We want to offer a robot to the firms that run exhibition halls and business parks. By day it receives visitors: it greets them, shows the way on a screen, talks, and takes a call for help. By night it patrols the grounds, streams video and reads temperatures. We plan on 100 a year. The sites' own technicians look after it with hand tools, so changing a battery or a wheel mustn't mean stripping the body.

It has to pass a 900 mm door, stay under 1,150 mm long and 1,700 mm high, and weigh no more than 240 kg for the van's tail lift. Its main cameras should sit at least 1.2 m up. It must turn on the spot and also slip sideways out of a stand. It patrols at 0.8 m/s for 6 hours on a charge, with a mean draw of 240 W at most, and does 1.3 m/s when called. Ramps are up to 1 in 12, door sills and lift lips up to 15 mm. The chargers on site give 48 V at 10 A, some by plug and some without contact. It works outdoors, IP54, from -10 to 50 °C.

People will lean on it. With 250 N sideways at 1.2 m, on the ramp, it mustn't tip, and the head has to take 100 N. If it touches anyone, on any side, it must stop even if the software hangs. It must never drive off a stair or a dock, and one person must be able to push it away when it's dead. We're a small machine builder. We can carry hard tooling for two pieces at most, and final assembly is two people.

The designer's answer:

**Staying upright in a 900 mm door**

The door and the push fight each other. I make the body 800 mm wide, which puts the wheels at a track of 470 mm. I estimate 200 kg and a centre of mass 340 mm up. Across a 1 in 12 ramp the lever to the lower wheels is 235 cos 4.8° − 340 sin 4.8°, less about 10 mm for the lean on the springs, so 196 mm. That gives 1,960 N × 0.196 m / 1.2 m = 320 N before it tips, against the 250 N asked. So the heaviest things go low: the battery lies on the belly plate, and the drives sit just above it.

Two driven wheels with castors would turn on the spot but not go sideways, and a castor has to be shoved over every sill. Rollered omnidirectional wheels go sideways, but grit and rain get into the rollers and they shake the cameras. I take four wheels, each driven and steered. It costs eight motors, but any wheel can pull over a lip.

**The wheel module**

The wheels are 200 mm hub motors with solid tyres and brakes, rated at 15 N m and 35 N m peak. The ramp takes 163 N and rolling about 39 N, so 5 N m a wheel. A 15 mm lip has a lever of √(100² − 85²) = 53 mm; times 490 N that is 26 N m.

Four wheels on a stiff frame would leave one in the air on uneven paving, and its brake would be useless. Each wheel therefore hangs on a pair of swing arms, 8 mm S355, with two bought coil-over dampers. Two springs of 16 N/mm at a lever ratio of 1.42 make 64 N/mm at the wheel, with 25 mm of travel up and 6 mm down. Front arms lead and rear arms trail, so brake torque stands against the body's dive.

The steering axis passes through the tyre's contact, so drive force doesn't steer the wheel. Turning at standstill needs about 0.8 × 490 N × 14 mm = 5.5 N m. A 100 W servo with a 16:1 gearbox and an 18 to 66 tooth pair gives 16 N m rated at the fork. It turns ±90°, and screw heads on the gear meet the motor's bridge at 94°.

For a kerb strike I take 3 kN at the axle, six times the standing load. The C45 kingpin runs in two 32007 tapered roller bearings, back to back. Their load centres are 42.5 mm apart, so the lower one sees 3 kN × 219.5 / 42.5 = 15.5 kN, against a static rating of 54 kN. The kingpin is hollow: the wheel's cable passes through the 18 mm bore and twists over half a metre or more, instead of being dragged round the fork.

**Frame and spine**

The chassis is two 8 mm S235 plates with 6 mm bulkheads between them. Tabs in slots locate them for welding, so 100 frames a year need little fixturing. Rolled wells keep the wheels' spray off the battery. Two 40 × 60 × 2.5 mm tubes rise from the chassis and carry shelves, racks and the neck. They stand behind the lidar, which looks out of an open slot at the waist. On the head the lidar would turn with every glance at a visitor.

The neck turns on two 40 × 52 × 7 mm ball bearings, 63 mm apart. 100 N at the head's top puts 100 × 362 / 63 = 575 N on the upper one. A stepper with 0.7 N m drives it 5:1, for 3 N m. A hand at the face's edge simply turns the head away until it meets its stop screws.

**Skin with only two hard tools**

At this volume the large covers are vacuum formed ABS, 4 mm on the main body and 3 mm on smaller pieces, with edges and openings routed. This asks for open shapes and seams that need no overlap. The head's shell and rear cover are too deep to form, and they take the two injection moulds. Bumpers, bezel, lamp housings and the blocks behind the covers are printed in PA12, as they have sleeves, bosses and curved backs. The fender ribs are plain outlines of one thickness and are routed from ABS.

**Stopping without software**

Foam arches on both bumpers, a strip along each sill and a stop button open a two-channel safety relay. It removes the wheel drivers' torque enable and the brake coils' supply, so the brakes bite in about 50 ms. Near people the robot creeps at 0.1 m/s and needs about 9 mm to stop, inside the arch's 12 mm. The drop sensors still act through the controller. Four watch the ground 750 mm beyond the axles. From 1.5 m/s down a 5° slope, with a friction of 0.3, it needs 150 + 540 = 690 mm. Four more look down at least 90 mm outside the wheels' contact points, for moving sideways at 0.4 m/s, where it stops in 79 mm. A buffered supply lifts the brakes while a button at the back is held, so a dead robot rolls.

**Power and heat**

240 W for 6 h is 1,440 Wh: a 48 V, 30 Ah lithium iron phosphate pack. Such cells can't be charged below freezing, so the pack has a 100 W heater, which the charger feeds until they are at 5 °C. From -10 °C that takes 17 kg × 1 kJ/kg K × 15 K = 255 kJ, or 43 minutes, and about an hour with the losses. The electronics' ratings add up to about 115 W. The brakes would take 77 W, so they are held off at half voltage, 19 W. Rolling takes 1,960 × 0.02 × 0.8 = 31 W at the tyres. With losses I expect about 210 W. Two fans draw air through the hatch and out through the belly; 30 m³/h carries off 85 W with a rise of about 9 K.

**Building and servicing**

Wheel modules, neck, screen and covers are built on the bench, so two people mostly join finished groups. The modules go on the chassis first, then electrics and spine, then head and covers, with battery and fenders last. The left fender comes off with two screws and its magnets, and the battery slides out once its plugs and the left clamp are off. A jack alone would leave 211 kg hanging over the technician's hands, so four stands for 250 kg each must come with the robot; they aren't in the model yet. They go under the belly plate, just inside the bumper screws, before anyone reaches beneath, and hold it 220 mm up, so that a 200 mm wheel clears it. Two axle nuts and one plug free a wheel, which drops out of open slots.

**Check against the brief**

- Receiving and patrolling: screen, speaker, microphones, help button, HD and thermal cameras are in the model; the software isn't shown.
- Size: met; 800 wide, 1,026 long over the arches, 1,500 high. The cameras look from 1,375 mm.
- Mass: planned at 200 kg. A piece-by-piece estimate gives 211 kg, still under 240; to be weighed.
- Turning on the spot and sideways: met; it takes 48° and 90° of the forks' ±90°.
- Speed: met, 1.5 m/s against 1.3. Ramp: met, 5 of 15 N m. The 15 mm lip: met on paper, 26 of 35 N m; to be tested.
- 240 W and 6 h: expected 210 W and 6.9 h. To be tested, above all at -10 °C, where the pack gives less. Below 210 × 6 / 1,440 = 88 % of its capacity an aged pack misses the 6 h, so it must be larger or changed by then.
- Charging: met by plug at 48 V, 10 A. At -10 °C it begins after about an hour of heating, to be timed. Many of these cells don't allow it above 45 °C, so the pack's limit must be checked against the 50 °C asked. **Missed** without contact at a flat charger: the receiver lies 52 mm inside the rear arch, and its air gap is 50 mm at most, so it must sit further out.
- Push of 250 N: met at 320 N, if the centre of mass is where I estimate it. Head load of 100 N: the neck's bearings take it, 575 N against a static rating above 3 kN; the whole head is to be tested.
- Stop on touch: met at the front, back and sills, though the arch's 12 mm is enough only at the creep speed, which software sets. **Missed** on flanks and corners above the sill strips. Radars watch there, and when it moves sideways or turns the robot stays 300 mm clear, but that relies on software.
- Stairs and docks: not yet shown even while the controller runs, as 690 of 750 mm rests on a guessed friction; the stop must be measured on a wet ramp. **Missed** sideways at an edge 10° askew: the front side sensors sit 125 mm behind the axle, which leaves 100 − 125 tan 10° = 78 of the 79 mm. Another pair is needed ahead of the front wheels. **Missed** if the controller hangs, as the drop sensors stop the robot through it; to be tested on dark and wet ground and at a ramp's crest.
- Pushing it dead: met on the level with the wheels in line, about 40 N plus motor drag. Up the ramp, 163 + 39 = 202 N plus drag isn't shown to suit one person; it must be measured. **Missed** if it dies while turning on the spot: its wheels then only let it spin.
- IP54 and 50 °C: to be tested. The upright seams let water in, and it drains down inside the covers. Before release those seams need seals like the screen's, and each unit's limit must be checked against cooling air at 50 + 9 = 59 °C.
- Hand-tool service: met, but the fender and clamp screws sit under the belly, so the technician kneels or jacks it up onto its stands.
- Two hard tools: met. 100 a year and two assemblers: the processes suit it; labour is not costed.

**Next steps**

None of these is in the model that follows; all five hold up its release.

1. Run contact strips round flanks and corners at the widest height, wired to the relay; 12 mm a side makes 824 mm, still clear of the door. Work out how they pass the corner lamps and the flank radars, which lie near that height.
2. Fit outdoor safety scanners and a speed guard that open the relay above 0.1 m/s near people; work out their fields and draw.
3. Take drop sensors that open the relay themselves on lost ground or a fault, and add a pair ahead of the front wheels.
4. Give each steering gear a hand drive reached from outside; measure the dead servo's drag.
5. Set the charge receiver further out, seal the covers' upright seams and add the four stands.

design.py (build123d, millimetres) builds the pieces and their assembly, and ends with product, the parts list, where each made piece names the folder of its shop programs. Its other words: bodies: what moves as one, the first standing still; joins: how the copies of a body hold; joints: a tree, each at 0 in the pose drawn; stops: copies that meet at the end of a range; loops: pins that close a linkage; couples: gears, screws, belts and cables; rolls: how it runs on the floor; springs: their two ends; cables: drawn only; order: each copy with the way it comes from, and how far; show: about six seconds of the product at work; along: threaded on before the wire is fixed; yearly: how many are made in a year; spec: the ratings, loads, sizes and flows of such a product; drives: what moves each axis; tolerances: datums, sizes and fits that matter, by piece. Part 1 of 5:

FILE: design.py
import math
from functools import cache

from build123d import *


# The robot faces -y; +x is its left side. Covers and frame are drawn where they stand.

# ---------------------------------------------------------------- sizes: skin
WALL = 4            # formed ABS covers
THIN = 3            # moulded, printed and small formed covers
SEAM = 1            # gap between two covers
BOND = 0.2          # glue line
TRIM_R = 10         # inside corners that the router leaves
TAPER = 0.015       # draft of moulded faces, mm a mm
SHUT_OFF = 0.07     # lean of edges along which a mould's halves shut on each other, mm a mm: 4 degrees
INSIDE_R = THIN / 2     # inside corners of mouldings

# Control rows of the sculpted bodies, from the floor up. A row is a plan at height z + rise * y: half width, front y,
# rear y, y of the widest place, and how full its front and its rear corners are (powers across and along).
BASE = (
    (40, 0, 356, -440, 436, 0, 3, 5.3, 3.5, 9),
    (110, 0, 370, -471, 459, 0, 3, 5.3, 3.5, 9),
    (200, 0.01, 385, -489, 483, 0, 3, 5.3, 3.5, 9.3),
    (300, 0.04, 399, -498, 495, 0, 3, 5.3, 3.5, 10.7),
    (358, 0.075, 403, -504, 501, 0, 3, 5.3, 3.5, 11.2),
    (392, 0.076, 394, -494, 497, 0, 3, 5.3, 3.5, 11.2),
    (408, 0.08, 364, -460, 474, 0, 3, 5, 3.4, 9),
    (462, 0.105, 298, -374, 392, -15, 2.8, 3.8, 2.9, 4),
    (526, 0.135, 247, -294, 290, -35, 2.4, 2.6, 2.3, 2.4),
    (555, 0.15, 232, -268, 252, -45, 2.2, 2.2, 2.1, 2.1),
    (555, 0.15, 212, -246, 228, -45, 2.2, 2.2, 2.1, 2.1),
    (555, 0.15, 190, -222, 204, -45, 2.2, 2.2, 2.1, 2.1),
    (555, 0.15, 160, -190, 174, -45, 2.2, 2.2, 2.1, 2.1),
    (555, 0.15, 120, -150, 134, -45, 2.2, 2.2, 2.1, 2.1),
)
TORSO = (
    (505, 0.15, 235, -284, 292, -45, 2.2, 2.2, 2.1, 2.1),
    (570, 0.13, 229, -254, 226, -45, 2.2, 2.2, 2.1, 2.1),
    (640, 0.04, 229, -216, 198, -40, 2.2, 2.2, 2.1, 2.1),
    (715, 0, 238, -226, 198, -45, 2.6, 2.2, 2.1, 2.1),
    (790, 0, 247, -214, 205, -40, 3.3, 2.3, 2.1, 2.1),
    (880, 0, 256, -173, 220, -12, 4.2, 2.3, 2.1, 2.1),
    (1000, 0, 267, -120, 246, 28, 5, 2.3, 2.1, 2.1),
    (1110, 0, 277, -76, 270, 64, 5.5, 2.3, 2.1, 2.1),
    (1200, 0, 285, -42, 290, 92, 5.5, 2.3, 2.1, 2.1),
    (1280, 0, 292, -12, 308, 116, 5.5, 2.3, 2.1, 2.1),
)
COLLAR = (
    (490, 0.15, 236, -292, 300, -45, 2.2, 2.2, 2.1, 2.1),
    (570, 0.11, 232, -253, 226, -45, 2.2, 2.2, 2.1, 2.1),
    (615, 0.03, 230.5, -230, 206, -45, 2.2, 2.2, 2.1, 2.1),
    (634, 0, 229.8, -224, 202, -45, 2.2, 2.2, 2.1, 2.1),
    (642.8, 0, 229, -221, 200, -45, 2.2, 2.2, 2.1, 2.1),
    (642.8, 0, 220, -212, 191, -45, 2.2, 2.2, 2.1, 2.1),
    (642.8, 0, 205, -197, 176, -45, 2.2, 2.2, 2.1, 2.1),
    (642.8, 0, 185, -177, 156, -45, 2.2, 2.2, 2.1, 2.1),
)
DECK = (
    (1120, 0, 293, -78, 303, 100, 5.5, 2.3, 2.1, 2.1),
    (1170, 0, 291, -53, 301, 100, 5.7, 2.3, 2.1, 2.1),
    (1214, 0, 289.5, -31, 299.3, 100, 6.6, 2.3, 2.1, 2.1),
    (1230, 0, 288.7, -23, 298.4, 100, 7, 2.3, 2.1, 2.1),
    (1242, 0, 287, -2, 296.5, 100, 7, 2.3, 2.1, 2.1),
    (1242, 0, 276, 22, 286, 100, 7, 2.3, 2.1, 2.1),
    (1242, 0, 258, 42, 268, 100, 7, 2.3, 2.1, 2.1),
    (1242, 0, 238, 58, 248, 100, 7, 2.3, 2.1, 2.1),
)
SCOOP_X, SCOOP_LEAN = 292, 0.29             # the hollow in each flank: its floor at the sill, and how it leans out
SCOOP_FRONT, SCOOP_RAKE, SCOOP_REAR, SCOOP_REAR_RAKE, SCOOP_BLEND = -78, 0.45, 244, 0.08, 105
SILL = 77                                   # lower edge of the base covers
# The black lip along the sill and over each bumper is the safety edge. Its arches stand 12 ahead of band and tail, and lean back to the sill.
ARCH_W, ARCH_GAP, ARCH_NOSE_R, ARCH_PLAN_R, ARCH_LEAN, ARCH_Y = 18, 1.5, 7, 1900, 0.65, (-520, 518)
SILL_EDGE, SILL_EDGE_X = (11, 12), 220      # deep and high; where it ends under an arch
BAND_Z0, BAND_Z1, BAND_HALF, BAND_END = 303, 335, 175, -303
TAIL_TOP, FENDER_END = 399, 406
WAIST_Z, WAIST_RISE, SKIRT_SPLIT = 555, 0.15, 35
SKIRT_HOLE_D = 7
WAIST_TILT = math.degrees(math.atan(WAIST_RISE))
WAIST = Plane((0, 0, WAIST_Z), x_dir=(1, 0, 0), z_dir=(0, -WAIST_RISE, 1))
SLOT_Z0, SLOT_Z1, SLOT_Y0, SLOT_Y1 = 646, 789, 4, -42
CHIN_HALF, CHIN_TOP = 128, 820
BROW_UP, SIDE_TOP, DECK_TOP = 10.5, 1232, DECK[-1][0]     # the brow begins so far up the slope from the glass
GLASS_Y, GLASS_Z, GLASS_LEAN = -38, 1164, 20.7          # top edge of the cover glass
GLASS_TOP, GLASS_FOOT, GLASS_HIGH = 169, 136, 323       # its half widths, and its height along the slope
NECK_Y, NECK_D, NECK_BLEND, LIP_D, LIP_H = 127, 175, 9, 98, 14
GLASS = Plane((0, GLASS_Y, GLASS_Z), x_dir=(1, 0, 0), z_dir=(0, -math.cos(math.radians(GLASS_LEAN)), math.sin(math.radians(GLASS_LEAN))))
GLASS_T, TAPE_T = 3, 0.5
GLASS_SEAT = -GLASS_T - TAPE_T
DISPLAY_DOWN, DISPLAY_LUGS = 113, (266, 110)            # 10.6 inch display, 235 x 132 active
FRONT_EYE_DOWN, FRONT_EYE_D = 18, 14
HELP_SIZE, HELP_HOLE_D = (72, 28), 22.25
HELP = Plane((0, -39.5, 1197), x_dir=(1, 0, 0), z_dir=(0, -2, 1))       # on the brow
PORT_Y, PORT_Z, PORT_D = 80, 1159, 26                   # surround cameras

# Outlines of the seams: corners (u, v) or (u, v, radius).
FENDER_PLAN = ((440, BAND_END), (366, BAND_END, 20), (319, -270, 30), (304, 50, 400), (283, 270, 40), (366, FENDER_END, 20), (440, FENDER_END))
GUTTER_IN, GUTTER_FOOT, GUTTER_DEEP, GUTTER_T, GUTTER_LIP, GUTTER_PRESS = 14, 12, 6, 2, 2.5, 1       # across that seam
GUTTER_Y = (BAND_END + 7, FENDER_END - 8)
BUMPER_NOTCH = ((-246, 60), (246, 60), (198, 168, 55), (-198, 168, 55))
TAIL_LAMP_NOTCH = ((235, 372, TRIM_R), (440, 372), (440, 430), (235, 430))
SCREEN_EDGE = ((176, CHIN_TOP, 24), (226, 1224, 36), (272, SIDE_TOP + 2), (272, 1270))          # where dark meets white, left half
SIDE_FRONT = ((-8, SIDE_TOP, 42), (-172, CHIN_TOP, TRIM_R))                                     # the same seam from the side
SURROUND_EDGE = ((105, -376.4, 900), (175, -369, 24), (219, BROW_UP))                           # and square to the glass
COLLAR_FOOT_Y = 30
FLOOR_CONE = ((24, 690), (148, SLOT_Z0, 80), (290, SLOT_Z0, 200), (330, SLOT_Z0 - 4), (330, 610), (24, 610))        # (radius about the lidar, z)
CEILING_CONE = ((24, 710), (122, SLOT_Z1 - 4, 30), (290, SLOT_Z1 - 4, 200), (330, SLOT_Z1), (330, 830), (24, 830))
SLOT_WALL = Plane((56, -70, 705), x_dir=(3, 1, 0), z_dir=(1, -3, -1))                           # from the lidar out to the slot's corner
SOUND_SLOTS = [(160 - 16 * k, -142 - 10 * k) for k in range(4)]                                 # length and y
SOUND_MESH, SOUND_MESH_T = ((60, -180, 5), (92, -135, 5)), 1                                    # its left half, in plan
HATCH_FOOT = ((-140, 584), (0, 600, 1200), (140, 584))                                          # it follows the rear skirt's crest, below the dam's top
LAMP = Plane((300, -395, (BAND_Z0 + BAND_Z1) / 2), x_dir=(1, 1, 0), z_dir=(1, -1, 0))           # across a front corner
LAMP_LENS = ((-118, -13, 2), (104, -13, 14), (119, 13, 2), (-99, 13, 14))
LAMP_RIB = ((-105, -16), (-101, -16), (-90, -1.5, 8), (98, -1.5), (98, 1.5), (-92, 1.5, 10))
TAIL_LAMP = Plane((298, 441, 385), x_dir=(-0.91, 0.42, 0), z_dir=(0.42, 0.91, 0))

HEAD_Z0, HEAD_Z1, HEAD_SPLIT, HEAD_ROOF = 1282, 1499, 1357, 1440        # at the hoop's back
HEAD_PLAN = ((250, -120), (250, 130), (140, 258, 70))
HEAD_ROWS = ((-95, 196), (30, 191), (150, 174), (265, 140))         # y, half width at the lower corners
HEAD_FLARE, HEAD_BELLY, HEAD_CROWN = 0.115, 11, 14
FACE_R, FACE_Y, FACE_LEAN, BEZEL_T = 800, -75, 4.5, 8               # the face is a leaning cylinder
HOOP_Y, HOOP_FOOT, VISOR_HALF = 12, HEAD_ROOF - 12, 193              # the hoop's back wall and its lower edge; the roof's half width under it
WINDOW_DEEP, WINDOW_T = 10, 2
WINDOW = ((-179, 1327, 10), (0, 1310, 900), (179, 1327, 10), (192, 1424, 8), (0, 1434, 1800), (-192, 1424, 8))
WINDOW_RIM, BEVEL_DEEP, BEZEL_R = ((-187, 1309, 18), (0, 1291, 1000), (187, 1309, 18), (202, 1427, 10), (0, 1437, 1800), (-202, 1427, 10)), 6, 3      # the bezel falls from here to the window
HOOP_SLOT = ((-195, HEAD_ROOF - 2.2, 2), (195, HEAD_ROOF - 2.2, 2), (197, 1462, 8), (0, 1472, 1600), (-197, 1462, 8))
WARNING_LENS = ((-174, 1467.5, 3), (0, 1480, 1100), (174, 1467.5, 3), (176, 1484, 3), (0, 1499, 1000), (-176, 1484, 3))
EYE_X, EYE_Z, EYE_Y, EYE_SIZE = 88, 1375, -55, (76, 78)
FACE = Plane((0, FACE_Y, EYE_Z), x_dir=(1, 0, 0), z_dir=(0, -math.cos(math.radians(FACE_LEAN)), -math.sin(math.radians(FACE_LEAN))))
FACE_AXIS = Plane(FACE.offset(-FACE_R).origin, x_dir=(1, 0, 0), z_dir=FACE.y_dir)

# ---------------------------------------------------------------- sizes: frame, all
BELLY_Z, BELLY_T, PLATE_Z, PLATE_T = 68, 8, 306, 8
EDGE_BREAK = 0.4                                        # chamfer on cut edges that a hand meets
FLOOR, PLATE_TOP = BELLY_Z + BELLY_T, PLATE_Z + PLATE_T
TRACK, AXLE_FRONT, AXLE_REAR, WHEEL_HOLE_D, WELL_T = 470, -245, 275, 228, 2
BULKHEAD_Y, BULKHEAD_T, BULKHEAD_HALF = (-104, 134), 6, 235
BULKHEAD_TAB, WELD_PLAY = (110, 40, 7), 0.4             # x, width and height of its tabs; room in the slots that place what is welded
DOWEL, DOWEL_HOLE, DOWEL_SLOT = (6, 12), 6.2, 9         # a hole and a slot place the spine and each motor bridge
POST_Y, POST_W, POST_WALL, POST_HOLES_Z = 390, 40, 4, (195, 245)
SPINE_X, SPINE_Y, SPINE_W, SPINE_D, SPINE_WALL, FOOT_T = 90, 110, 40, 60, 2.5, 8
WAIST_T, SHELF_Z, SHELF_T, TOP_Z, TOP_T, RACK_T = 5, 660, 5, 1134, 5, 5
SHELF_TOP, TOP_TOP = SHELF_Z + SHELF_T, TOP_Z + TOP_T
RACK_FRONT, RACK_REAR = SPINE_Y - SPINE_D / 2 - RACK_T, SPINE_Y + SPINE_D / 2 + RACK_T
CLEAR = {3: 3.4, 4: 4.5, 5: 5.5, 6: 6.6, 8: 9}          # clearance holes
INSERT_L, INSERT_HOLE = 8, (6, 14)                      # M5 inserts
RIB_T, TAB_T, TAB_W = 20, 4, 24
PLATE_HALF, PLATE_LOBE, PLATE_END = 302, 352, 420       # the chassis plate's edges; its lobes close the wheel wells
PLATE_EDGE = ((248, -440, 20), (PLATE_LOBE, -336, 20), (PLATE_LOBE, -190, 20), (PLATE_HALF, -138, 20), (PLATE_HALF, 168, 20), (PLATE_LOBE, 220, 20), (PLATE_LOBE, 328, 20),
              (286, 394, 10), (286, PLATE_END, 8))
BELLY_EDGE = ((155, -454, 490), (324, -400, 170), (360, -252, 470), (362, -57, 40), (290, 5, 40), (290, 162, 40), (364, 224, 45), (351, 403, 115), (198, 446, 540))
OUTLETS, OUTLET_SLOT, OUTLET_MESH = [(0, AXLE_FRONT + 16 * k) for k in range(-3, 4)], (130, 8), (150, 124)      # the cooling air leaves through the belly
RIB_TOP, RIB_WASHER_T = PLATE_Z - 2, 2.5                # a rubber washer takes up the height of the welded chassis
MAGNET = (10, 20, 10)
WAIST_EDGE = ((100, -224, 60), (194, -120, 120), (194, 80, 100), (90, 202, 110))
DAM_W, DAM_T = 8, 8


def pairs(*spots):
    """The spots and their mirror images across the middle plane."""
    return [(side * x, *rest) for x, *rest in spots for side in (1, -1)]


def ring(d, count=4, start=45, x=0, y=0):
    return [(x + d / 2 * math.cos(a), y + d / 2 * math.sin(a)) for a in (math.radians(start + 360 * k / count) for k in range(count))]


def grid(dx, dy, x=0, y=0):
    return sorted({(x + i * dx / 2, y + j * dy / 2) for i in (-1, 1) for j in (-1, 1)})


def row(count, pitch, y=0):
    return [(pitch * (k - (count - 1) / 2), y) for k in range(count)]


NOSE_RIB, TAIL_RIB, FENDER_RIBS = (265, -395), (275, 405), ((264, -20), (264, 110))     # where their screws stand
FENDER_STAYS_Y = (-275, 305)
FOOT_SCREWS, FOOT_DOWELS, DRIVER_HOLE_D = pairs((88, SPINE_Y - 54), (88, SPINE_Y + 54)), [(0, SPINE_Y - 54), (0, SPINE_Y + 54)], 14
LAMP_FEET = pairs((50, -32))                            # along the plane LAMP, and out of it
BAND_SCREWS, LAMP_SCREWS = pairs((120, -425)), [tuple(LAMP.from_local_coords((u, 0, w)))[:2] for u, w in LAMP_FEET]
BUMPER_SCREWS = pairs((190, -418), (190, 416))
HOOD_SCREWS, REAR_SKIRT_SCREWS = pairs((174, -40), (70, -203)), [*pairs((168, 70)), (0, 186)]   # in the waist plane
LINER_SCREWS, CHIN_SCREWS, SPEAKER_SCREWS = pairs((135, 8)), pairs((100, -180)), pairs((116, -98))
SCREEN_TOP_SCREWS, SCREEN_FOOT_SCREWS = pairs((120, 26)), pairs((80, -139))
VENTS = pairs((148, -22), (130, -200), (116, -302))     # in the glass's seat: they air the gap behind the glass, and hold the surround for trimming
SURROUND_HOLES = ((FRONT_EYE_D + 0.25, [(0, -FRONT_EYE_DOWN)]), (CLEAR[5], VENTS))
BLOCK_H, BLOCK_LUG_T, BLOCK_PEG, BLOCK_PEGS = 32, 7, 14, ((173, 55), (225, 153))       # a side's pegs slide into notches of lidar shelf and top plate
SIDE_SCREW_X, SIDE_SCREW_Z = 116, (SHELF_TOP + BLOCK_H / 2, TOP_Z - 0.5 - BLOCK_H / 2)
HATCH_SCREW_X, HATCH_SCREW_Z, HATCH_SEAT_Y = 45, (730, 1040), 185
DECK_SCREWS, DECK_SPACER_L = ring(132, y=NECK_Y), DECK_TOP - THIN - TOP_TOP
STOP_Z, STOP_WALL_Y, BUTTON_X = 1085, 240, 48
HATCH_BUTTONS = [(0, STOP_Z), *pairs((BUTTON_X, STOP_Z))]       # stop, reset and brake release
STOP_COLLAR, STOP_STROKE, BUTTON_D = (42, 32), 5, 30            # the mushroom ends its stroke on its own collar, 3 outside the hatch
BRACKET_T, BRACKET_W, BRACKET_H, BRACKET_SCREWS = 4, 46, STOP_WALL_Y - RACK_REAR, grid(184, 24)
BRACKET_BEND = ((-102, BRACKET_T / 2), (-75, BRACKET_T / 2), (-75, BRACKET_H - BRACKET_T / 2))
FAN_X, FAN_Z, FAN_W, FAN_T, FAN_PITCH = 34, 985, 60, 25, 50
DUCT, DUCT_WALL, HEAT_SINK = (138, 76), 2, (100, 100, 14)
LIDAR_Y, LIDAR_D, LIDAR_H = -80, 103, 72
LEDGE_Z = SLOT_Z1 + 6                                   # the speaker's shelf, over the slot
LEDGE_TOP = LEDGE_Z + SHELF_T
SONAR_Z, SONAR_D, SONAR_L = 116, 18, 28
SONARS_FRONT, SONARS_REAR = pairs((45, -466), (130, -462)), pairs((95, 455), (138, 454))
# Four drop sensors look down at the wheels' tracks 750 or more beyond the axles. A stop from 1.5 m/s takes 150 in the 100 ms to sense and switch,
# and 300 to brake on the level, or 540 down 5 degrees with a friction of 0.3.
# Four look straight down 90 or more outside the wheels; a stop from 0.4 m/s, the speed sideways, takes 40 + 39 at worst.
DROPS_AHEAD, DROP_Z, DROP_DOWN, DROP_TOE = pairs((168, -461), (168, 455)), 133, 13, 7
DROPS_ASIDE, DROP_FLANGE_D = pairs((335, -120), (325, 371)), 21
EDGE_LEAD, SILL_LEADS, SILL_NOTCHES = (30, 157), pairs((212, 112)), pairs((232, -402))      # where the safety edges' leads pass bumper and belly plate
REAR_PANEL_X, REAR_PANEL_Y, PANEL_HOLE_D = 50, 444, 22.3            # charge socket and main switch
SWITCH_BODY = (44, 36)                                  # the main switch behind its panel: across, deep
ROOF_SCREW_Y, ROOF_SPACER_L, ARM_EYE_T = 72, 20, 2                       # the spacers clamp the bezel's arms
ROOF_SCREWS, EYE_TOP = pairs((EYE_X, ROOF_SCREW_Y)), EYE_Z + EYE_SIZE[1] / 2
BEZEL_ARM_W, TONGUE_Y, TONGUE_Z = 16, -24, EYE_TOP + 12.5
BEZEL_SCREWS, HEAD_DRAINS = pairs((40, -49)), [(0, -49), *pairs((46, 0))]
EYE_SEAL_W, EYE_SEAL_T, EYE_SEAL_SQUEEZE = 7, 12, 1.8
PORT_SEAL, PORT_WALLS = (PORT_D - 1, 38, 3), ((WALL, 0.09), (WALL, 0.09), (3.5, 0.22))       # how far behind each lens the cover's inside lies, and its lean
SEAL_JOINT_Z = 1204                                     # where the screen's seals meet the deck's
LAMP_BOARD, LAMP_BOARD_HOLE, LAMP_PLUG, BOARD_T = (140, 14), 65, -54, 1.6
WHITE_BOARD, WHITE_BOARD_HOLE, WHITE_PLUG = (220, 14), 105, -94.5
WARNING_BOARD = (77, -30, 1481)
BOARD_SPOTS, WHITE_SPOTS = pairs((LAMP_BOARD_HOLE, 0)), pairs((WHITE_BOARD_HOLE, 0))
LAMP_SEAT, LAMP_LIFT = -12, 4               # a corner lamp's board lies so far out of the plane LAMP, and so far up
LAMP_WAYS = ((196, 7, 3, 2, 7.5), (192, 7, 3, 6, -7.5))         # the light's way to each strip of the lens

# ---------------------------------------------------------------- sizes: neck, all
PRESS, PILOT_PLAY, LEAD_IN = 0.01, 0.3, 0.5         # bearing seats and pilots in cut plate, on the diameter; chamfers
NECK_BEARING = (40, 52, 7)                  # 6808
NECK_END_PLAY, NECK_FACE_BAND = 0.3, 0.05   # the head stands on the upper bearing, and the gear's hub stays clear of the lower one; each face that sets this, plus or minus
NECK_HOUSING_TOP, NECK_FLANGE_D, NECK_FLANGE_T, NECK_SCREW_CIRCLE, NECK_PILOT = 1204, 84, 10, 74, 58
SPINDLE_SHOULDER, SPINDLE_FLANGE, NECK_HOLE_D = 43, (68, 12), 24
SPINDLE_TOP, SPINDLE_BORE, SPINDLE_SPIGOT, HEAD_SCREW_CIRCLE, GEAR_SCREW_CIRCLE = 1278, 20, 24, 56, 32
HEAD_SCREWS = ring(HEAD_SCREW_CIRCLE, y=NECK_Y)
PAN_MODULE, PAN_TEETH, PAN_PINION, PAN_GEAR_Z, PAN_GEAR_T, PAN_STOP_R = 1, 120, 24, 1119, 8, 50
PAN_MOTOR_Y = NECK_Y - PAN_MODULE * (PAN_TEETH + PAN_PINION) / 2
NEMA17_PITCH, NEMA17_PILOT, NEMA17_SHAFT_L = 31, 22, 24         # NEMA 17 face
NECK_BOSS_TOP, CARRIER_Z, CARRIER_T, CARRIER_HALF = 1291, 1306, 2.5, 44
SLEEVE_D, SLEEVE_HOLE_D, SLEEVE_L = 8, 8.4, CARRIER_Z - SPINDLE_TOP     # the head's screws clamp on steel sleeves
CARRIER_TOP = EYE_Z - EYE_SIZE[1] / 2
CAMERA_SCREWS_Y, ANTENNA_Y, ANTENNA_PITCH = (20, 90), 212, 40
PAN_HOUSING_SCREWS, PAN_MOTOR_SCREWS = ring(NECK_SCREW_CIRCLE, y=NECK_Y), grid(NEMA17_PITCH, NEMA17_PITCH, y=PAN_MOTOR_Y)
CARRIER_BEND = ((-126, CARRIER_TOP - CARRIER_T / 2), (-CARRIER_HALF, CARRIER_TOP - CARRIER_T / 2), (-CARRIER_HALF, CARRIER_Z + CARRIER_T / 2))
CARRIER_Y, CARRIER_TAIL = (0, 110), (36, 170, 240)              # the tail's half width, where it rises, where it ends

# ---------------------------------------------------------------- sizes: wheel module, about its kingpin
WHEEL_R, TYRE_W, RIM_D, HUB_HALF = 100, 56, 150, 32
AXLE_D, AXLE_FLATS, AXLE_HALF = 14, 10, 61
ARM_X, ARM_T, FORK_X, FORK_T, FORK_TOP = 38, 8, 47.5, 8, 254
FORK_TAB, CHEEK_TOP = (-20, 12), FORK_TOP - FORK_T
PIVOT, LOWER_EYE = (-80, 105), (40, 96)                         # (y, z)
SWING = (-4, 18)                                                # at the wheel 6 down and 25 up, at 64 N/mm: the buffers meet at 2.2 kN, four times the standing load
DAMPER_L, DAMPER_SLANT, SPRING_SEAT, DAMPER_EYE_W = 135, 15, 17, 10
DAMPER_X = FORK_X + FORK_T + DAMPER_EYE_W / 2
SPRING_WIRE, SPRING_D, SPRING_COILS = 3.8, 26, 12
# Pivots and damper eyes sit on ISO 7379 screws, right at the shoulder's seat. A kerb's 3 kN gives 5.3 N m at an eye: 54 MPa, and the seat gapes at 20 N m.
PIN_D, PIN_THREAD = 10, 8
BOSS_D, BOSS_L, BOSS_SPIGOT = 20, FORK_X + FORK_T - ARM_X - ARM_T, 14        # it brings the lower eye's seat out to the upper one's plane
LEAD_Z, LEAD_TURN, CLIP_R, WHEEL_PLUG = 231, -30, 48, (16, 28, 78)      # the wheel's plug lies slantwise over the tyre: diameter, from, to
CLIP_AT = Location((0, 0, 0), (0, 0, LEAD_TURN)) * Location((0, CLIP_R, CHEEK_TOP))
UPPER_EYE = (LOWER_EYE[0] - DAMPER_L * math.sin(math.radians(DAMPER_SLANT)), LOWER_EYE[1] + DAMPER_L * math.cos(math.radians(DAMPER_SLANT)))
BUSH_D, BUSH_CHAMFER = 12, 1                                    # ISO 3547 flanged bush 10 x 12 x 9; the chamfer clears the radius under its flange
# Two 32007 tapered roller bearings back to back. A kerb's 3 kN at the axle gives 16 kN on the lower one (static rating 54) and 135 MPa in the journal.
KINGPIN_BEARING, CUP_W, KINGPIN_SEAL = (35, 62, 18), 14, (42, 62, 7)
KINGPIN_FLANGE, KINGPIN_BORE, KINGPIN_SEAT, KINGPIN_TOP, FORK_SCREW_CIRCLE, FORK_PILOT = (76, 10), 18, 32, 366, 60, 30
KINGPIN_NUT, KINGPIN_FILLET = (30, 46, 15), 0.8                 # M30 x 1.5
SPACER_D, SPACER_BORE, SPACER_L = KINGPIN_SEAL[0], 35.1, 12
CONE_SPACER_D = 40                                              # the most that a 32007's cage allows at the cone's small face
# Shims on the cone spacer set the pair; bearings and turning call for 0.4 to 1.25. With the cups pressed in, cones, spacer and 1.5 of shims are clamped on a bench arbor,
# a dial reads the end play, and shims come out until 0 to 0.05 is left. The nut then clamps cones and gear solid, and none of its force passes the rollers.
SHIM_D, SHIM_T = CONE_SPACER_D, 0.5
HOUSING_Z, HOUSING_FLANGE, HOUSING_PILOT, HOUSING_SCREW_CIRCLE = 266, (108, 12), 72, 94
HOUSING_SEAT = (KINGPIN_BEARING[0], KINGPIN_BEARING[1] - 0.03, KINGPIN_BEARING[2] + 1 + KINGPIN_SEAL[2])        # P7; each takes a bearing and a seal
LOWER_BEARING_Z = HOUSING_Z + HOUSING_SEAT[2]                   # the bearings' inner faces
UPPER_BEARING_Z = LOWER_BEARING_Z + SPACER_L + SHIM_T
HOUSING_TOP, KINGPIN_SHOULDER = UPPER_BEARING_Z + HOUSING_SEAT[2], LOWER_BEARING_Z - KINGPIN_BEARING[2]
STEER_MODULE, STEER_TEETH, STEER_PINION, GEAR_T, PINION_T = 2, 66, 18, 14, 18
GEAR_Z = UPPER_BEARING_Z + KINGPIN_BEARING[2] + SPACER_L
PINION_Z = GEAR_Z - (PINION_T - GEAR_T) / 2
PINION_Y = STEER_MODULE * (STEER_TEETH + STEER_PINION) / 2 + 0.25       # room for the scatter of the bent bridge
BRIDGE_T, BRIDGE_W, BRIDGE_TOP, BRIDGE_SCREWS, BRIDGE_DOWELS = 4, 64, 362, grid(142, 40), grid(142, 0)
STEER_STOP, STOP_SCREW_R, STOP_HEAD_D = 94, 54, 16              # a screw's head meets the bridge at this angle
STOP_SCREW_AT = math.degrees(math.asin((PINION_Y - BRIDGE_W / 2 - STOP_HEAD_D / 2) / STOP_SCREW_R)) - STEER_STOP
GEAR_STOPS, GEAR_WINDOWS, GEAR_WINDOW_D = pairs(*ring(2 * STOP_SCREW_R, 1, STOP_SCREW_AT)), ring(84, 5, 90), 20
BRIDGE_BEND = ((-82, PLATE_TOP + BRIDGE_T / 2), (-50, PLATE_TOP + BRIDGE_T / 2), (-50, BRIDGE_TOP - BRIDGE_T / 2))
SERVO_PILOT, SERVO_CIRCLE, SERVO_SHAFT = 50, 70, 14             # 60 mm servo flange
# The front arms lead and the rear arms trail: at a stop, a brake's 21 N m about the pivot stands against 21 N m of load transfer, and the body stays level.
# Kingpin, gears and servo stand turned toward the robot's middle, where the hood is high.
KINGPINS = pairs((TRACK / 2, AXLE_FRONT), (TRACK / 2, AXLE_REAR))
MODULES, STEERINGS = ([Location((*spot, 0), (0, 0, turn)) for spot, turn in zip(KINGPINS, turns)] for turns in ((180, 180, 0, 0), (45, -45, 135, -135)))

# ---------------------------------------------------------------- sizes: bought electrics
BATTERY, BATTERY_Y, BATTERY_PLUGS = (400, 218, 170), 15, (224, -60, 200)        # the face of its plug block, behind the left fender
BATTERY_FELT, FELT_Z, CLINCH_HOLE = (360, 24, 8), 104, 8.75
CLAMP_T, CLAMP_W, CLAMP_SCREWS = 3, 80, ((226, -28), (226, 28))
PAD, PAD_SQUEEZE, CLAMP_X = (24, 76, 6), 2, BATTERY[0] / 2 + 1 + CLAMP_T / 2
CLAMP_Z = FLOOR + BATTERY[2] + PAD[2] - PAD_SQUEEZE
CLAMP_BEND = ((238, FLOOR + CLAMP_T / 2), (CLAMP_X, FLOOR + CLAMP_T / 2), (CLAMP_X, CLAMP_Z + CLAMP_T / 2), (166, CLAMP_Z + CLAMP_T / 2))
FLANGE_T = 3
# A cased unit: length, width, height, and the pitch across of the screws in its two end flanges.
DRIVER, CONVERTER, CONTACTOR, FUSE, BUS_BLOCK = (130, 97, 32, 70), (150, 98, 38, 70), (50, 44, 62, 0), (70, 30, 28, 0), (90, 56, 30, 0)
SAFETY_RELAY, BRAKE_UNIT, RESISTOR, CHARGE_GUARD, FUSE_BLOCK = (90, 46, 50, 0), (90, 50, 60, 0), (46, 16, 16, 0), (70, 40, 30, 0), (68, 30, 24, 0)
COMPUTER, ROUTER, RADAR, NAVIGATOR = (120, 120, 52, 90), (118, 75, 32, 0), (38, 70, 20, 0), (50, 40, 22, 0)
# Keyed sockets on top of the units
SOCKET, TERMINAL_H = (10, 10, 6), 4
DRIVER_SOCKETS, CONVERTER_SOCKETS = [(x, y) for x in (-56, 56) for y in (-32, 0, 32)], [(66, -30), (66, 30)]
BLOCK_SOCKETS, COIL_SOCKET = row(8, 11, -20) + row(3, 22, 20), (0, -16)
RELAY_SOCKETS, BRAKE_SOCKETS, GUARD_SOCKETS, FUSED_SOCKETS, NAVIGATOR_SOCKETS = row(7, 12) + row(2, 48, -15), row(4, 20), row(3, 22), row(6, 11), row(2, 24)
COMPUTER_SOCKETS, ROUTER_SOCKETS = [(x, y) for x in (-51, 51) for y in (-39, -13, 13, 39)], row(5, 22, -24) + row(5, 22, 24)
FACING_FRONT, FACING_REAR = (90, 0, 90), (-90, 0, 90)
DRIVERS_AT, CONTACTORS_AT = ([Location((x, y, PLATE_TOP), (0, 0, 90)) for x, y in pairs(spot)] for spot in ((185, -17), (88, -55)))
CONVERTER_AT, FUSE_AT = (Location((x, y, PLATE_TOP), (0, 0, 90)) for x, y in ((0, -215), (268, 30)))
BUS_BLOCK_AT, FUSE_BLOCK_AT, RESISTOR_AT, SAFETY_RELAY_AT, BRAKE_UNIT_AT, CHARGE_GUARD_AT = (
    Location((x, y, PLATE_TOP)) for x, y in ((0, -85), (0, -8), (-88, 6), (185, 98), (-185, 98), (0, 388)))
COMPUTER_AT, ROUTER_AT = Location((0, RACK_FRONT, 1005), FACING_FRONT), Location((0, RACK_FRONT, 880), (90, 0, 0))
NAVIGATOR_AT, RADIO_ANTENNA_AT = Location((70, 45, TOP_TOP)), Location((-100, 195, TOP_TOP))
RADAR_AT = Location((0, -POST_Y - POST_W / 2, sum(POST_HOLES_Z) / 2), FACING_FRONT)
FLANK_RADAR, FLANK_RADAR_SOCKETS = (36, 22, 44, 0), row(2, 20)       # it stands upright, and looks out through the fender
FLANK_RADARS_AT = [Location((x, y, PLATE_TOP), (0, 0, math.copysign(90, x))) for x, y in pairs((282, 140))]
RECEIVER_AT, RECEIVER_T = Location((0, POST_Y + POST_W / 2, sum(POST_HOLES_Z) / 2), FACING_REAR), 50
DROPS_AHEAD_AT = [Location((x, y, DROP_Z), (0, 0, 180 * (y > 0) - math.copysign(DROP_TOE, x * y))) * Location((0, 0, 0), (90 + DROP_DOWN, 0, 0)) for x, y in DROPS_AHEAD]
PORTS_AT = [Location((281, PORT_Y, TOP_TOP)), Location((-281, PORT_Y, TOP_TOP), (0, 0, 180)), Location((0, 280, TOP_TOP), (0, 0, 90))]
PORT_SCREWS = ((-40, -11), (-40, 11))
CONTROLLER, CONTROLLER_Y, CONTROLLER_HOLES, STANDOFF_L = (150, 84), -358, grid(140, 74) + grid(0, 74), 10
PLUGS = {"supply": (58, 34), "relay": (44, 34), "torso": (29, 34), "drives": (14, 34), "rear sonars": (-14, 34), "warning": (-28, 34), "fans": (-40, 34), "help": (-52, 34),
         "left tail": (67, 14), "right tail": (-67, 14), "left lamp": (67, -14), "right lamp": (-67, -14),
         "left drop": (48, -34), "radar": (18, -34), "front sonars": (-18, -34), "right drop": (-48, -34)}         # on the controller board
LIDAR_PIN = (0, LIDAR_Y + 36)
BATTERY_WAY, REAR_WAY, FRONT_WAY = (262, BATTERY_PLUGS[1]), (0, 300), (95, -345)       # cable ways in the chassis plate
SMALL_WAYS, SMALL_WAY_SIZE, REAR_WAY_SIZE = [*pairs(FRONT_WAY), BATTERY_WAY], (34, 60, 16), (140, 110, 24)
# The thin leads along each flank are tied down on the chassis plate, below and outside the steering gears.
TIE_BASE, TIE_SADDLE, TIE_LOOP, TIE_H = (19, 19, 2), (8, 8, 5), (7, 9, 3.6), 8  # the tie's loop: bore, outside and width; the height of its middle
TIE_OUT, TIE_PITCH, TIE_RUN = 85, 80, 15                                        # from the kingpin; between two mounts; the leads run so far straight on
TIE_X, TIE_Y, TIE_Z = TRACK / 2 + TIE_OUT, AXLE_FRONT - TIE_OUT, PLATE_TOP + TIE_H
TIES_AT = [*[Location((*spot, PLATE_TOP)) for y in (AXLE_FRONT, AXLE_REAR) for spot in grid(2 * TIE_X, TIE_PITCH, y=y)],
           *[Location((*spot, PLATE_TOP), (0, 0, 90)) for spot in pairs((TRACK / 2, TIE_Y))]]
TIE_LANES = {"tail": (-1.6, -0.9), "drop": (1.6, -0.9), "edge": (0, 1.9)}       # where each lead lies in a loop: outward and up
FLANK_LANE_X = PLATE_HALF - 3                                                   # between the lobes they pass outside the flank radar
# A guide on a post holds each wheel's lead high over the steering gear and its stop screws; the lead turns freely in it.
GUIDE_OUT, GUIDE_ALONG, GUIDE_POST_L, GUIDE_BORE = 45, 85, 100, 9               # from the kingpin outward, and toward the drivers
GUIDES = pairs((TRACK / 2 + GUIDE_OUT, AXLE_FRONT + GUIDE_ALONG), (TRACK / 2 + GUIDE_OUT, AXLE_REAR - GUIDE_ALONG))
GUIDE_Z = PLATE_TOP + GUIDE_POST_L + CHEEK_TOP - LEAD_Z
NECK_LANES = ring(11, 5, 90, y=NECK_Y)
# Where the trunk's leads rise between the spine's tubes, and the holes that grip them
TRUNK = {"computer": (36, 96, 6), "router": (27, 96, 5), "display": (19, 96, 4), "speaker": (11, 96, 4), "can": (-12, 96, 4), "pan": (-21, 96, 5),
         "help": (-30, 110, 3), "fans": (-38, 112, 3.2), "stop": (20, 124, 4), "reset": (30, 124, 3), "release": (-20, 124, 3),
         "left warning": (*NECK_LANES[4], 3.2), "right warning": (*NECK_LANES[1], 3.2)}


# ---------------------------------------------------------------- outlines and plain bodies
def shape(corners):
    """A face in XY through corners (u, v) or (u, v, radius)."""
    points, path = [Vector(*corner[:2]) for corner in corners], []
    for k, corner in enumerate(corners):
        here = points[k]
        if len(corner) < 3:
            path.append((here, None, here))
            continue
        back, on = (points[k - 1] - here).normalized(), (points[(k + 1) % len(points)] - here).normalized()
        half = math.acos(back.dot(on)) / 2
        leg, middle = corner[2] / math.tan(half), (back + on).normalized() * (corner[2] / math.sin(half) - corner[2])
        path.append((here + back * leg, here + middle, here + on * leg))
    edges = []
    for (start, middle, end), following in zip(path, path[1:] + path[:1]):
        if middle is not None:
            edges.append(Edge.make_three_point_arc(start, middle, end))
        if (following[0] - end).length > 1e-6:
            edges.append(Edge.make_line(end, following[0]))
    face = Face(Wire(edges))
    return face if face.normal_at().Z > 0 else -face


def mirrored(corners):
    """The whole outline from its left half."""
    return [*corners, *[(-x, *rest) for x, *rest in reversed(corners) if x]]


def grown(face, amount):
    wider = Face(face.outer_wire().offset_2d(amount, kind=Kind.INTERSECTION))
    return wider if wider.normal_at().Z > 0 else -wider


def prism(plane, face, start, end):
    return Solid.extrude(plane.offset(start) * face, plane.z_dir * (end - start))


def along_x(face, x0, x1):
    """A face drawn in (y, z), from x0 to x1."""
    return prism(Plane.YZ, face, x0, x1)


def along_y(face, y0, y1):
    """A face drawn in (x, z), from y0 to y1."""
    return prism(Plane.XZ, face, -y1, -y0)


def along_z(face, z0, z1):
    return prism(Plane.XY, face, z0, z1)


def rounded(width, height, radius, u=0, v=0):
    return shape([(u + i * width / 2, v + j * height / 2, radius) for i, j in ((-1, -1), (1, -1), (1, 1), (-1, 1))])


def box(x0, x1, y0, y1, z0, z1):
    return Solid.make_box(abs(x1 - x0), abs(y1 - y0), abs(z1 - z0), Plane((min(x0, x1), min(y0, y1), min(z0, z1))))


def rod(d, start, end):
    way = Vector(end) - Vector(start)
    return Solid.make_cylinder(d / 2, way.length, Plane(start, z_dir=way))


def posts(d, spots, z0, z1, plane=Plane.XY):
    """Upright cylinders, for bosses and for holes."""
    return [rod(d, plane.from_local_coords((x, y, z0)), plane.from_local_coords((x, y, z1))) for x, y in spots]


def pegs(d, spots, y0, y1):
    """Cylinders along y, at spots (x, z)."""
    return [rod(d, (x, y0, z), (x, y1, z)) for x, z in spots]


def turned(profile, inset=0):
    """A solid of revolution about z from corners (radius, z)."""
    return Solid.revolve(Plane.XZ * (grown(shape(profile), -inset) if inset else shape(profile)), 360, Axis.Z)


def tapered(plane, face, start, end):
    """A prism with draft: it has the face's size at start, and grows toward end."""
    return Solid.make_loft([(plane.offset(z) * grown(face, TAPER * abs(z - start) + 0.001)).outer_wire() for z in (start, end)], ruled=True)


def cones(d, spots, z0, z1, plane=Plane.XY):
    """Bosses or holes with draft, d across at z0 and wider at z1."""
    return [Solid.make_cone(d / 2, d / 2 + TAPER * abs(z1 - z0), abs(z1 - z0), Plane(plane.from_local_coords((x, y, z0)), z_dir=plane.z_dir * (z1 - z0))) for x, y in spots]


def other_side(part):
    return part.mirror(Plane.YZ)


# ---------------------------------------------------------------- sculpted surfaces
def blend(rows, level):
    """The row at a fractional level, on the cubic B-spline that the rows control."""
    k = max(0, min(int(level), len(rows) - 2))
    t = level - k
    b, c = rows[k], rows[k + 1]
    a = rows[k - 1] if k else [2 * p - q for p, q in zip(b, c)]
    d = rows[k + 2] if k + 2 < len(rows) else [2 * q - p for p, q in zip(b, c)]
    weights = (1 - t) ** 3, 3 * t ** 3 - 6 * t * t + 4, -3 * t ** 3 + 3 * t * t + 3 * t + 1, t ** 3
    return [sum(w * v for w, v in zip(weights, column)) / 6 for column in zip(a, b, c, d)]


def ease(t):
    t = max(0.0, min(1.0, t))
    return t ** 3 * (10 - 15 * t + 6 * t * t)


def on_skin(rows, turn, level):
    """A point of a body; turn runs from 0 at the front over 90 at the left flank to 180 at the rear."""
    z, rise, half, front, rear, mid, *powers = blend(rows, level)
    s, c = math.sin(math.radians(turn)), math.cos(math.radians(turn)) * (rear - front) / 2
    p, q, reach = (*powers[:2], mid - front) if c > 0 else (*powers[2:], rear - mid)
    u, v = abs(s), abs(c) / reach
    r = 1 / max(u, v)
    for _ in range(7):
        r -= r * ((r * u) ** p + (r * v) ** q - 1) / (p * (r * u) ** p + q * (r * v) ** q)
    x, y = half * r * u, mid - r * c
    z += rise * y
    if rows is BASE:
        up = z - SILL
        deep = 8 * math.log1p(math.exp((x - SCOOP_X - SCOOP_LEAN * up) / 8))
        x -= deep * ease((y - SCOOP_FRONT + SCOOP_RAKE * up) / SCOOP_BLEND) * ease((SCOOP_REAR - SCOOP_REAR_RAKE * up - y) / SCOOP_BLEND)
    return Vector(math.copysign(x, s), y, z)


def under_skin(rows, turn, level, depth):
    """The point that lies depth under the skin."""
    point = on_skin(rows, turn, level)
    if not depth:
        return point
    across = on_skin(rows, turn + 0.01, level) - on_skin(rows, turn - 0.01, level)
    upward = on_skin(rows, turn, level + 0.001) - on_skin(rows, turn, level - 0.001)
    return point - across.cross(upward).normalized() * depth


def steps(start, end, pitch):
    count = max(4, round(abs(end - start) / pitch))
    return [start + (end - start) * k / count for k in range(count + 1)]


def net(rows, turns, levels, depth):
    """Points of the surface at a depth, a row for each level."""
    way = steps(*turns, 1.25 if rows is BASE else 3)
    return [[under_skin(rows, turn, level, depth) for turn in way] for level in steps(*levels, 0.2)]


def spline(points, periodic=False):
    return Edge.make_spline(points[:-1] if periodic else points, periodic=periodic, parameters=list(range(len(points))))


@cache
def panel(rows, turns, levels, outer=0, inner=WALL):
    """A part of a body's skin as a shell of even thickness, from depth outer to depth inner."""
    skins = [Shell.make_loft([Wire([spline(row)]) for row in net(rows, turns, levels, depth)]).faces()[0] for depth in (outer, inner)]
    rims = [Face.make_surface_from_curves(a, b) for a, b in zip(skins[0].edges(), skins[1].edges())]
    return Solid(Shell(skins + rims)).fix()


@cache
def core(rows, turns, levels, depth=0):
    """The solid under a part of a body's skin, closed by a chord and two flat ends."""
    grid_points = net(rows, turns, levels, depth)
    for k in (0, -1):
        rise = blend(rows, levels[k])[1]
        mean = sum(p.Z - rise * p.Y for p in grid_points[k]) / len(grid_points[k])
        grid_points[k] = [Vector(p.X, p.Y, mean + rise * p.Y) for p in grid_points[k]]
    if turns[1] - turns[0] == 360:
        return Solid.make_loft([Wire([spline(row, True)]) for row in grid_points])
    return Solid.make_loft([Wire([spline(row), Edge.make_line(row[-1], row[0])]) for row in grid_points])


# ---------------------------------------------------------------- base covers: ABS, vacuum formed and routed
def fender_plan(gap):
    return grown(shape(FENDER_PLAN), gap)


def waist_opening():
    return shape(mirrored([(150, -182, 135), (150, 166, 60)]))


@cache
def make_nose():
    with BuildPart() as nose:
        add(panel(BASE, (-70, 70), (0.2, 3.8)))
        add(box(-420, 420, -520, BAND_END - SEAM / 2, SILL, BAND_Z0 - SEAM), mode=Mode.INTERSECT)      # the seam to the fenders
        add(along_y(shape(BUMPER_NOTCH), -520, -380), mode=Mode.SUBTRACT)
    return nose.part


@cache
def make_left_fender():
    """Its upper edge is trimmed from above on the skirts' own line, so that the seam is even."""
    with BuildPart() as fender:
        add(panel(BASE, (35, 150), (0.2, 8)))
        add(box(265, 420, BAND_END + SEAM / 2, FENDER_END - SEAM / 2, SILL, 520), mode=Mode.INTERSECT)
        add(box(260, 430, -320, 420, BAND_Z1, 530) - along_z(fender_plan(-SEAM / 2), 300, 540), mode=Mode.SUBTRACT)
    return fender.part


def make_right_fender():
    return other_side(make_left_fender())


def gutter_section(y):
    """Across the fender's seam: a foot under the fender, a lip on the skirt's edge, and a trough under both."""
    x = min(p.X for p, _ in along_z(fender_plan(SEAM / 2), -1, 1).find_intersection_points(Axis((0, y, 0), (1, 0, 0)))) + SEAM / 2
    roof = lambda u: max(p.Z for p, _ in core(BASE, (35, 150), (4, 8.6), WALL).find_intersection_points(Axis((x + u, y, 0), (0, 0, 1))))
    foot, rim = roof(GUTTER_FOOT), roof(0) - 3
    floor = foot - GUTTER_DEEP
    corners = [(-GUTTER_LIP, roof(-GUTTER_LIP) + GUTTER_PRESS), (SEAM / 2, roof(SEAM / 2)), (GUTTER_FOOT, foot), (GUTTER_FOOT, floor - GUTTER_T), (-GUTTER_IN, floor - GUTTER_T),
               (-GUTTER_IN, rim), (GUTTER_T - GUTTER_IN, rim), (GUTTER_T - GUTTER_IN, floor), (GUTTER_FOOT - 2 * GUTTER_T, floor), (-GUTTER_LIP, rim)]
    return Wire.make_polygon([(x + u, y, z) for u, z in corners])


@cache
def make_left_gutter():
    """A bought sealing profile that is stuck under the fender's upper edge. Its lip presses on hood and rear skirt;
    what still gets in runs down its trough to the fender's ends, and drips off outside the chassis plate."""
    with BuildPart() as gutter:
        loft([Face(gutter_section(y)) for y in steps(*GUTTER_Y, 12)])
    return gutter.part


def make_right_gutter():
    return other_side(make_left_gutter())


@cache
def make_tail():
    with BuildPart() as tail:
        add(panel(BASE, (120, 240), (0.2, 4.8)))
        add(box(-420, 420, FENDER_END + SEAM / 2, 540, SILL, TAIL_TOP), mode=Mode.INTERSECT)
        add(along_y(shape(BUMPER_NOTCH), 380, 540), mode=Mode.SUBTRACT)
        notch = along_y(shape(TAIL_LAMP_NOTCH), 380, 540)
        add([notch, other_side(notch)], mode=Mode.SUBTRACT)
    return tail.part


def skirt(turns, y0, y1, foot, screws):
    with BuildPart() as cover:
        add(panel(BASE, turns, (3.4, 12.6)))
        add(box(-420, 420, y0, y1, foot, 620), mode=Mode.INTERSECT)
        fender = along_z(fender_plan(SEAM / 2), 300, 540)
        add([fender, other_side(fender), along_z(waist_opening(), 480, 620)], mode=Mode.SUBTRACT)
        add(posts(SKIRT_HOLE_D, [tuple(WAIST.from_local_coords(spot))[:2] for spot in screws], 500, 620), mode=Mode.SUBTRACT)
    return cover.part


@cache
def make_hood():
    return skirt((-115, 115), -520, SKIRT_SPLIT - SEAM / 2, BAND_Z1 + SEAM, HOOD_SCREWS)


@cache
def make_rear_skirt():
    return skirt((80, 280), SKIRT_SPLIT + SEAM / 2, 540, TAIL_TOP + SEAM, REAR_SKIRT_SCREWS)

@cache
def make_left_rain_strip():
    """Stuck under the rear skirt's edge; the hood closes on its free half, and it leads the seam's water into the fender's gutter."""
    with BuildPart() as strip:
        add(panel(BASE, (85, 110), (6, 11.4), WALL, WALL + 2))
        add(box(198, 299, SKIRT_SPLIT - 10, SKIRT_SPLIT + 10, 400, 620), mode=Mode.INTERSECT)
    return strip.part


def make_right_rain_strip():
    return other_side(make_left_rain_strip())


def dam(y0, y1):
    """A foam kerb on a skirt's flange, inside the torso's foot: it keeps rain from the waist's opening; drawn flat."""
    with BuildPart() as part:
        with BuildSketch():
            add(grown(shape(mirrored(WAIST_EDGE)), DAM_W))
            add(shape(mirrored(WAIST_EDGE)), mode=Mode.SUBTRACT)
            add(shape(mirrored([(300, y0), (300, y1)])), mode=Mode.INTERSECT)
        extrude(amount=DAM_T)
    return part.part


DAM_SPLIT = SKIRT_SPLIT * math.hypot(1, WAIST_RISE)


def make_front_dam():
    return dam(-300, DAM_SPLIT - BOND / 2)


def make_rear_dam():
    return dam(DAM_SPLIT + BOND / 2, 300)


# ---------------------------------------------------------------- base fittings: printed, but for the routed fender ribs
def insert_hole(spot, z, turn):
    d, depth = INSERT_HOLE
    drilled = turned([(0, -1), (d / 2, -1), (d / 2, depth), (0, depth + 0.3 * d)])
    return drilled.moved(Location((*spot, z), (turn, 0, 0)))


def rib(body, turns, screw):
    """A rib that is bonded into a base cover and screwed to both chassis plates."""
    with BuildPart() as part:
        add(body)
        add(core(BASE, turns, (0, 4), WALL + BOND), mode=Mode.INTERSECT)
        add([insert_hole(screw, FLOOR, 0), insert_hole(screw, RIB_TOP, 180)], mode=Mode.SUBTRACT)
    return part.part


def rib_web(inner, outer, way):
    """A rib's side view from its screws' edge out to the cover, with a bay between its two feet."""
    step = inner + math.copysign(22, way[0])
    return shape([(inner, FLOOR), (outer, FLOOR), (outer, PLATE_Z - 4), (step, PLATE_Z - 4), (step, RIB_TOP), (inner, RIB_TOP), (inner, PLATE_Z - 22),
                  (inner + way[1], PLATE_Z - 34, 12), (inner + way[0], FLOOR + 34, 12), (inner, FLOOR + 22)])


@cache
def make_left_nose_rib():
    x, y = NOSE_RIB
    return rib(along_x(rib_web(y + 10, -500, (-22, -56)), x - RIB_T / 2, x + RIB_T / 2), (-10, 80), NOSE_RIB)


def make_right_nose_rib():
    return other_side(make_left_nose_rib())


@cache
def make_left_tail_rib():
    x, y = TAIL_RIB
    return rib(along_x(rib_web(y - 8, 530, (14, 70)), x - RIB_T / 2, x + RIB_T / 2), (100, 190), TAIL_RIB)


def make_right_tail_rib():
    return other_side(make_left_tail_rib())


def make_fender_rib():
    """Drawn at y = 0; it lies on the flat floor of the flank's hollow. A screw from below holds its foot, and a magnet on the chassis plate's edge its head."""
    x, top, seat = FENDER_RIBS[0][0], PLATE_TOP + 8, PLATE_HALF + MAGNET[0] + BOND / 2
    floor = [(SCOOP_X + SCOOP_LEAN * (z - SILL) - (WALL + BOND) * math.hypot(1, SCOOP_LEAN), z) for z in (FLOOR, top)]
    with BuildPart() as part:
        extrude(Plane.XZ * shape([(x - 10, FLOOR), *floor, (seat, top), (seat, PLATE_Z - 40, 40), (x + 8, FLOOR + 34, 12), (x - 10, FLOOR + 22)]), RIB_T / 2, both=True)
        add(insert_hole((x, 0), FLOOR, 0), mode=Mode.SUBTRACT)
    return part.part


@cache
def fender_stay(y):
    """Bonded into a fender's end; its magnet stands on the chassis plate's edge, and leads a push into it."""
    seat = PLATE_LOBE + MAGNET[0] + BOND / 2
    with BuildPart() as stay:
        add(along_y(shape([(seat, PLATE_Z - 4), (420, PLATE_Z - 50), (420, PLATE_TOP + 20), (seat, PLATE_TOP + 4)]), y - RIB_T / 2, y + RIB_T / 2))
        add(core(BASE, (35, 150), (1.6, 5), WALL + BOND), mode=Mode.INTERSECT)
    return stay.part


def make_left_front_stay():
    return fender_stay(FENDER_STAYS_Y[0])


def make_right_front_stay():
    return other_side(make_left_front_stay())


def make_left_rear_stay():
    return fender_stay(FENDER_STAYS_Y[1])


def make_right_rear_stay():
    return other_side(make_left_rear_stay())


def make_tail_stay():
    """Bonded into the tail's middle; it leads a push into the chassis plate's edge."""
    with BuildPart() as stay:
        add(along_x(shape([(PLATE_END + 1, PLATE_Z - 4), (540, PLATE_Z - 34), (540, TAIL_TOP + 20), (PLATE_END + 1, PLATE_TOP + 4)]), -RIB_T / 2, RIB_T / 2))
        add(core(BASE, (130, 230), (2, 4.8), WALL + BOND), mode=Mode.INTERSECT)
    return stay.part


def make_band_centre():
    with BuildPart() as band:
        add(panel(BASE, (-32, 32), (2.6, 5), 0, THIN))
        add(box(-BAND_HALF + SEAM / 2, BAND_HALF - SEAM / 2, -520, -400, BAND_Z0, BAND_Z1), mode=Mode.INTERSECT)
        add(box(-150, 150, -520, BAND_SCREWS[0][1] + 10, PLATE_TOP, PLATE_TOP + TAB_T) & core(BASE, (-70, 70), (2.6, 5), THIN / 2))
        # A lip behind the edges of nose and hood leads a push into the chassis plate
        add(panel(BASE, (-30, 30), (2.6, 5), WALL + 0.6, WALL + 0.6 + THIN) & box(-148, 148, -520, -400, BAND_Z0 - 11, BAND_Z1 + 8))
        add(posts(CLEAR[5], BAND_SCREWS, PLATE_Z, BAND_Z1), mode=Mode.SUBTRACT)
    return band.part


def lamp_pattern(gap):
    return prism(LAMP, grown(shape(LAMP_LENS), gap), -10, 60) - prism(LAMP, grown(shape(LAMP_RIB), -gap), -20, 70)


@cache
def make_left_lamp_housing():
    """Its feet hang from a roof and stand behind the lamp board, so that nothing shades the lens."""
    inside = core(BASE, (5, 85), (2.6, 5), 6)
    spots, top, foot = pairs((WHITE_BOARD_HOLE, LAMP_LIFT)), BAND_Z1 - LAMP.origin.Z, PLATE_TOP - LAMP.origin.Z
    slab = lambda u0, u1, v0, v1, w0, w1: LAMP.location * box(u0, u1, v0, v1, w0, w1)
    with BuildPart() as housing:
        add(panel(BASE, (15, 70), (2.6, 5), 0, 7.5))
        add(box(BAND_HALF + SEAM / 2, 420, -520, BAND_END - SEAM / 2, BAND_Z0, BAND_Z1), mode=Mode.INTERSECT)
        add(panel(BASE, (17.5, 67.5), (2.8, 4.8), -2, WALL + BOND) & lamp_pattern(BOND), mode=Mode.SUBTRACT)
        add([prism(LAMP, rounded(*way), LAMP_SEAT, 60) for way in LAMP_WAYS], mode=Mode.SUBTRACT)
        add(slab(-WHITE_BOARD_HOLE, WHITE_BOARD_HOLE, top - TAB_T, top - 0.5, LAMP_FEET[0][1] + 7, 60) & inside)
        for u, w in LAMP_FEET:
            add([slab(u - TAB_W / 2, u + TAB_W / 2, foot, top - 1, w + 7, w + 13), slab(u - TAB_W / 2, u + TAB_W / 2, foot, foot + TAB_T, w - 8, w + 13)])
        add([boss & inside for boss in posts(7, spots, LAMP_SEAT, 60, LAMP)])
        add(posts(2.4, spots, LAMP_SEAT, LAMP_SEAT + 10, LAMP) + posts(CLEAR[5], LAMP_SCREWS, PLATE_Z, BAND_Z1), mode=Mode.SUBTRACT)
    return housing.part


def make_right_lamp_housing():
    return other_side(make_left_lamp_housing())


@cache
def make_left_lamp_lens():
    with BuildPart() as lens:
        add(panel(BASE, (15, 70), (2.6, 5)))
        add(lamp_pattern(0), mode=Mode.INTERSECT)
        add(box(223, 420, -520, -316, BAND_Z0, BAND_Z1), mode=Mode.INTERSECT)       # blunts its two inner edges
    return lens.part


def make_right_lamp_lens():
    return other_side(make_left_lamp_lens())


@cache
def make_left_tail_lens():
    """Fills the tail's notch; its flange is bonded behind the tail."""
    x0, z0 = TAIL_LAMP_NOTCH[0][:2]
    with BuildPart() as lens:
        add(panel(BASE, (122.5, 162.5), (3, 4.8), 0, WALL + BOND + 2))
        add(box(x0 - 10, 420, FENDER_END + SEAM, 540, z0 - 10, TAIL_TOP), mode=Mode.INTERSECT)
        add(panel(BASE, (120, 165), (2.8, 5), -2, WALL + BOND) - along_y(grown(shape(TAIL_LAMP_NOTCH), -SEAM / 2), 380, 540), mode=Mode.SUBTRACT)
        add([boss & core(BASE, (110, 175), (2.8, 5), WALL + 1) for boss in posts(7, BOARD_SPOTS, 0, 80, TAIL_LAMP)])
        add(posts(2.4, BOARD_SPOTS, 0, 10, TAIL_LAMP), mode=Mode.SUBTRACT)
    return lens.part


def make_right_tail_lens():
    return other_side(make_left_tail_lens())
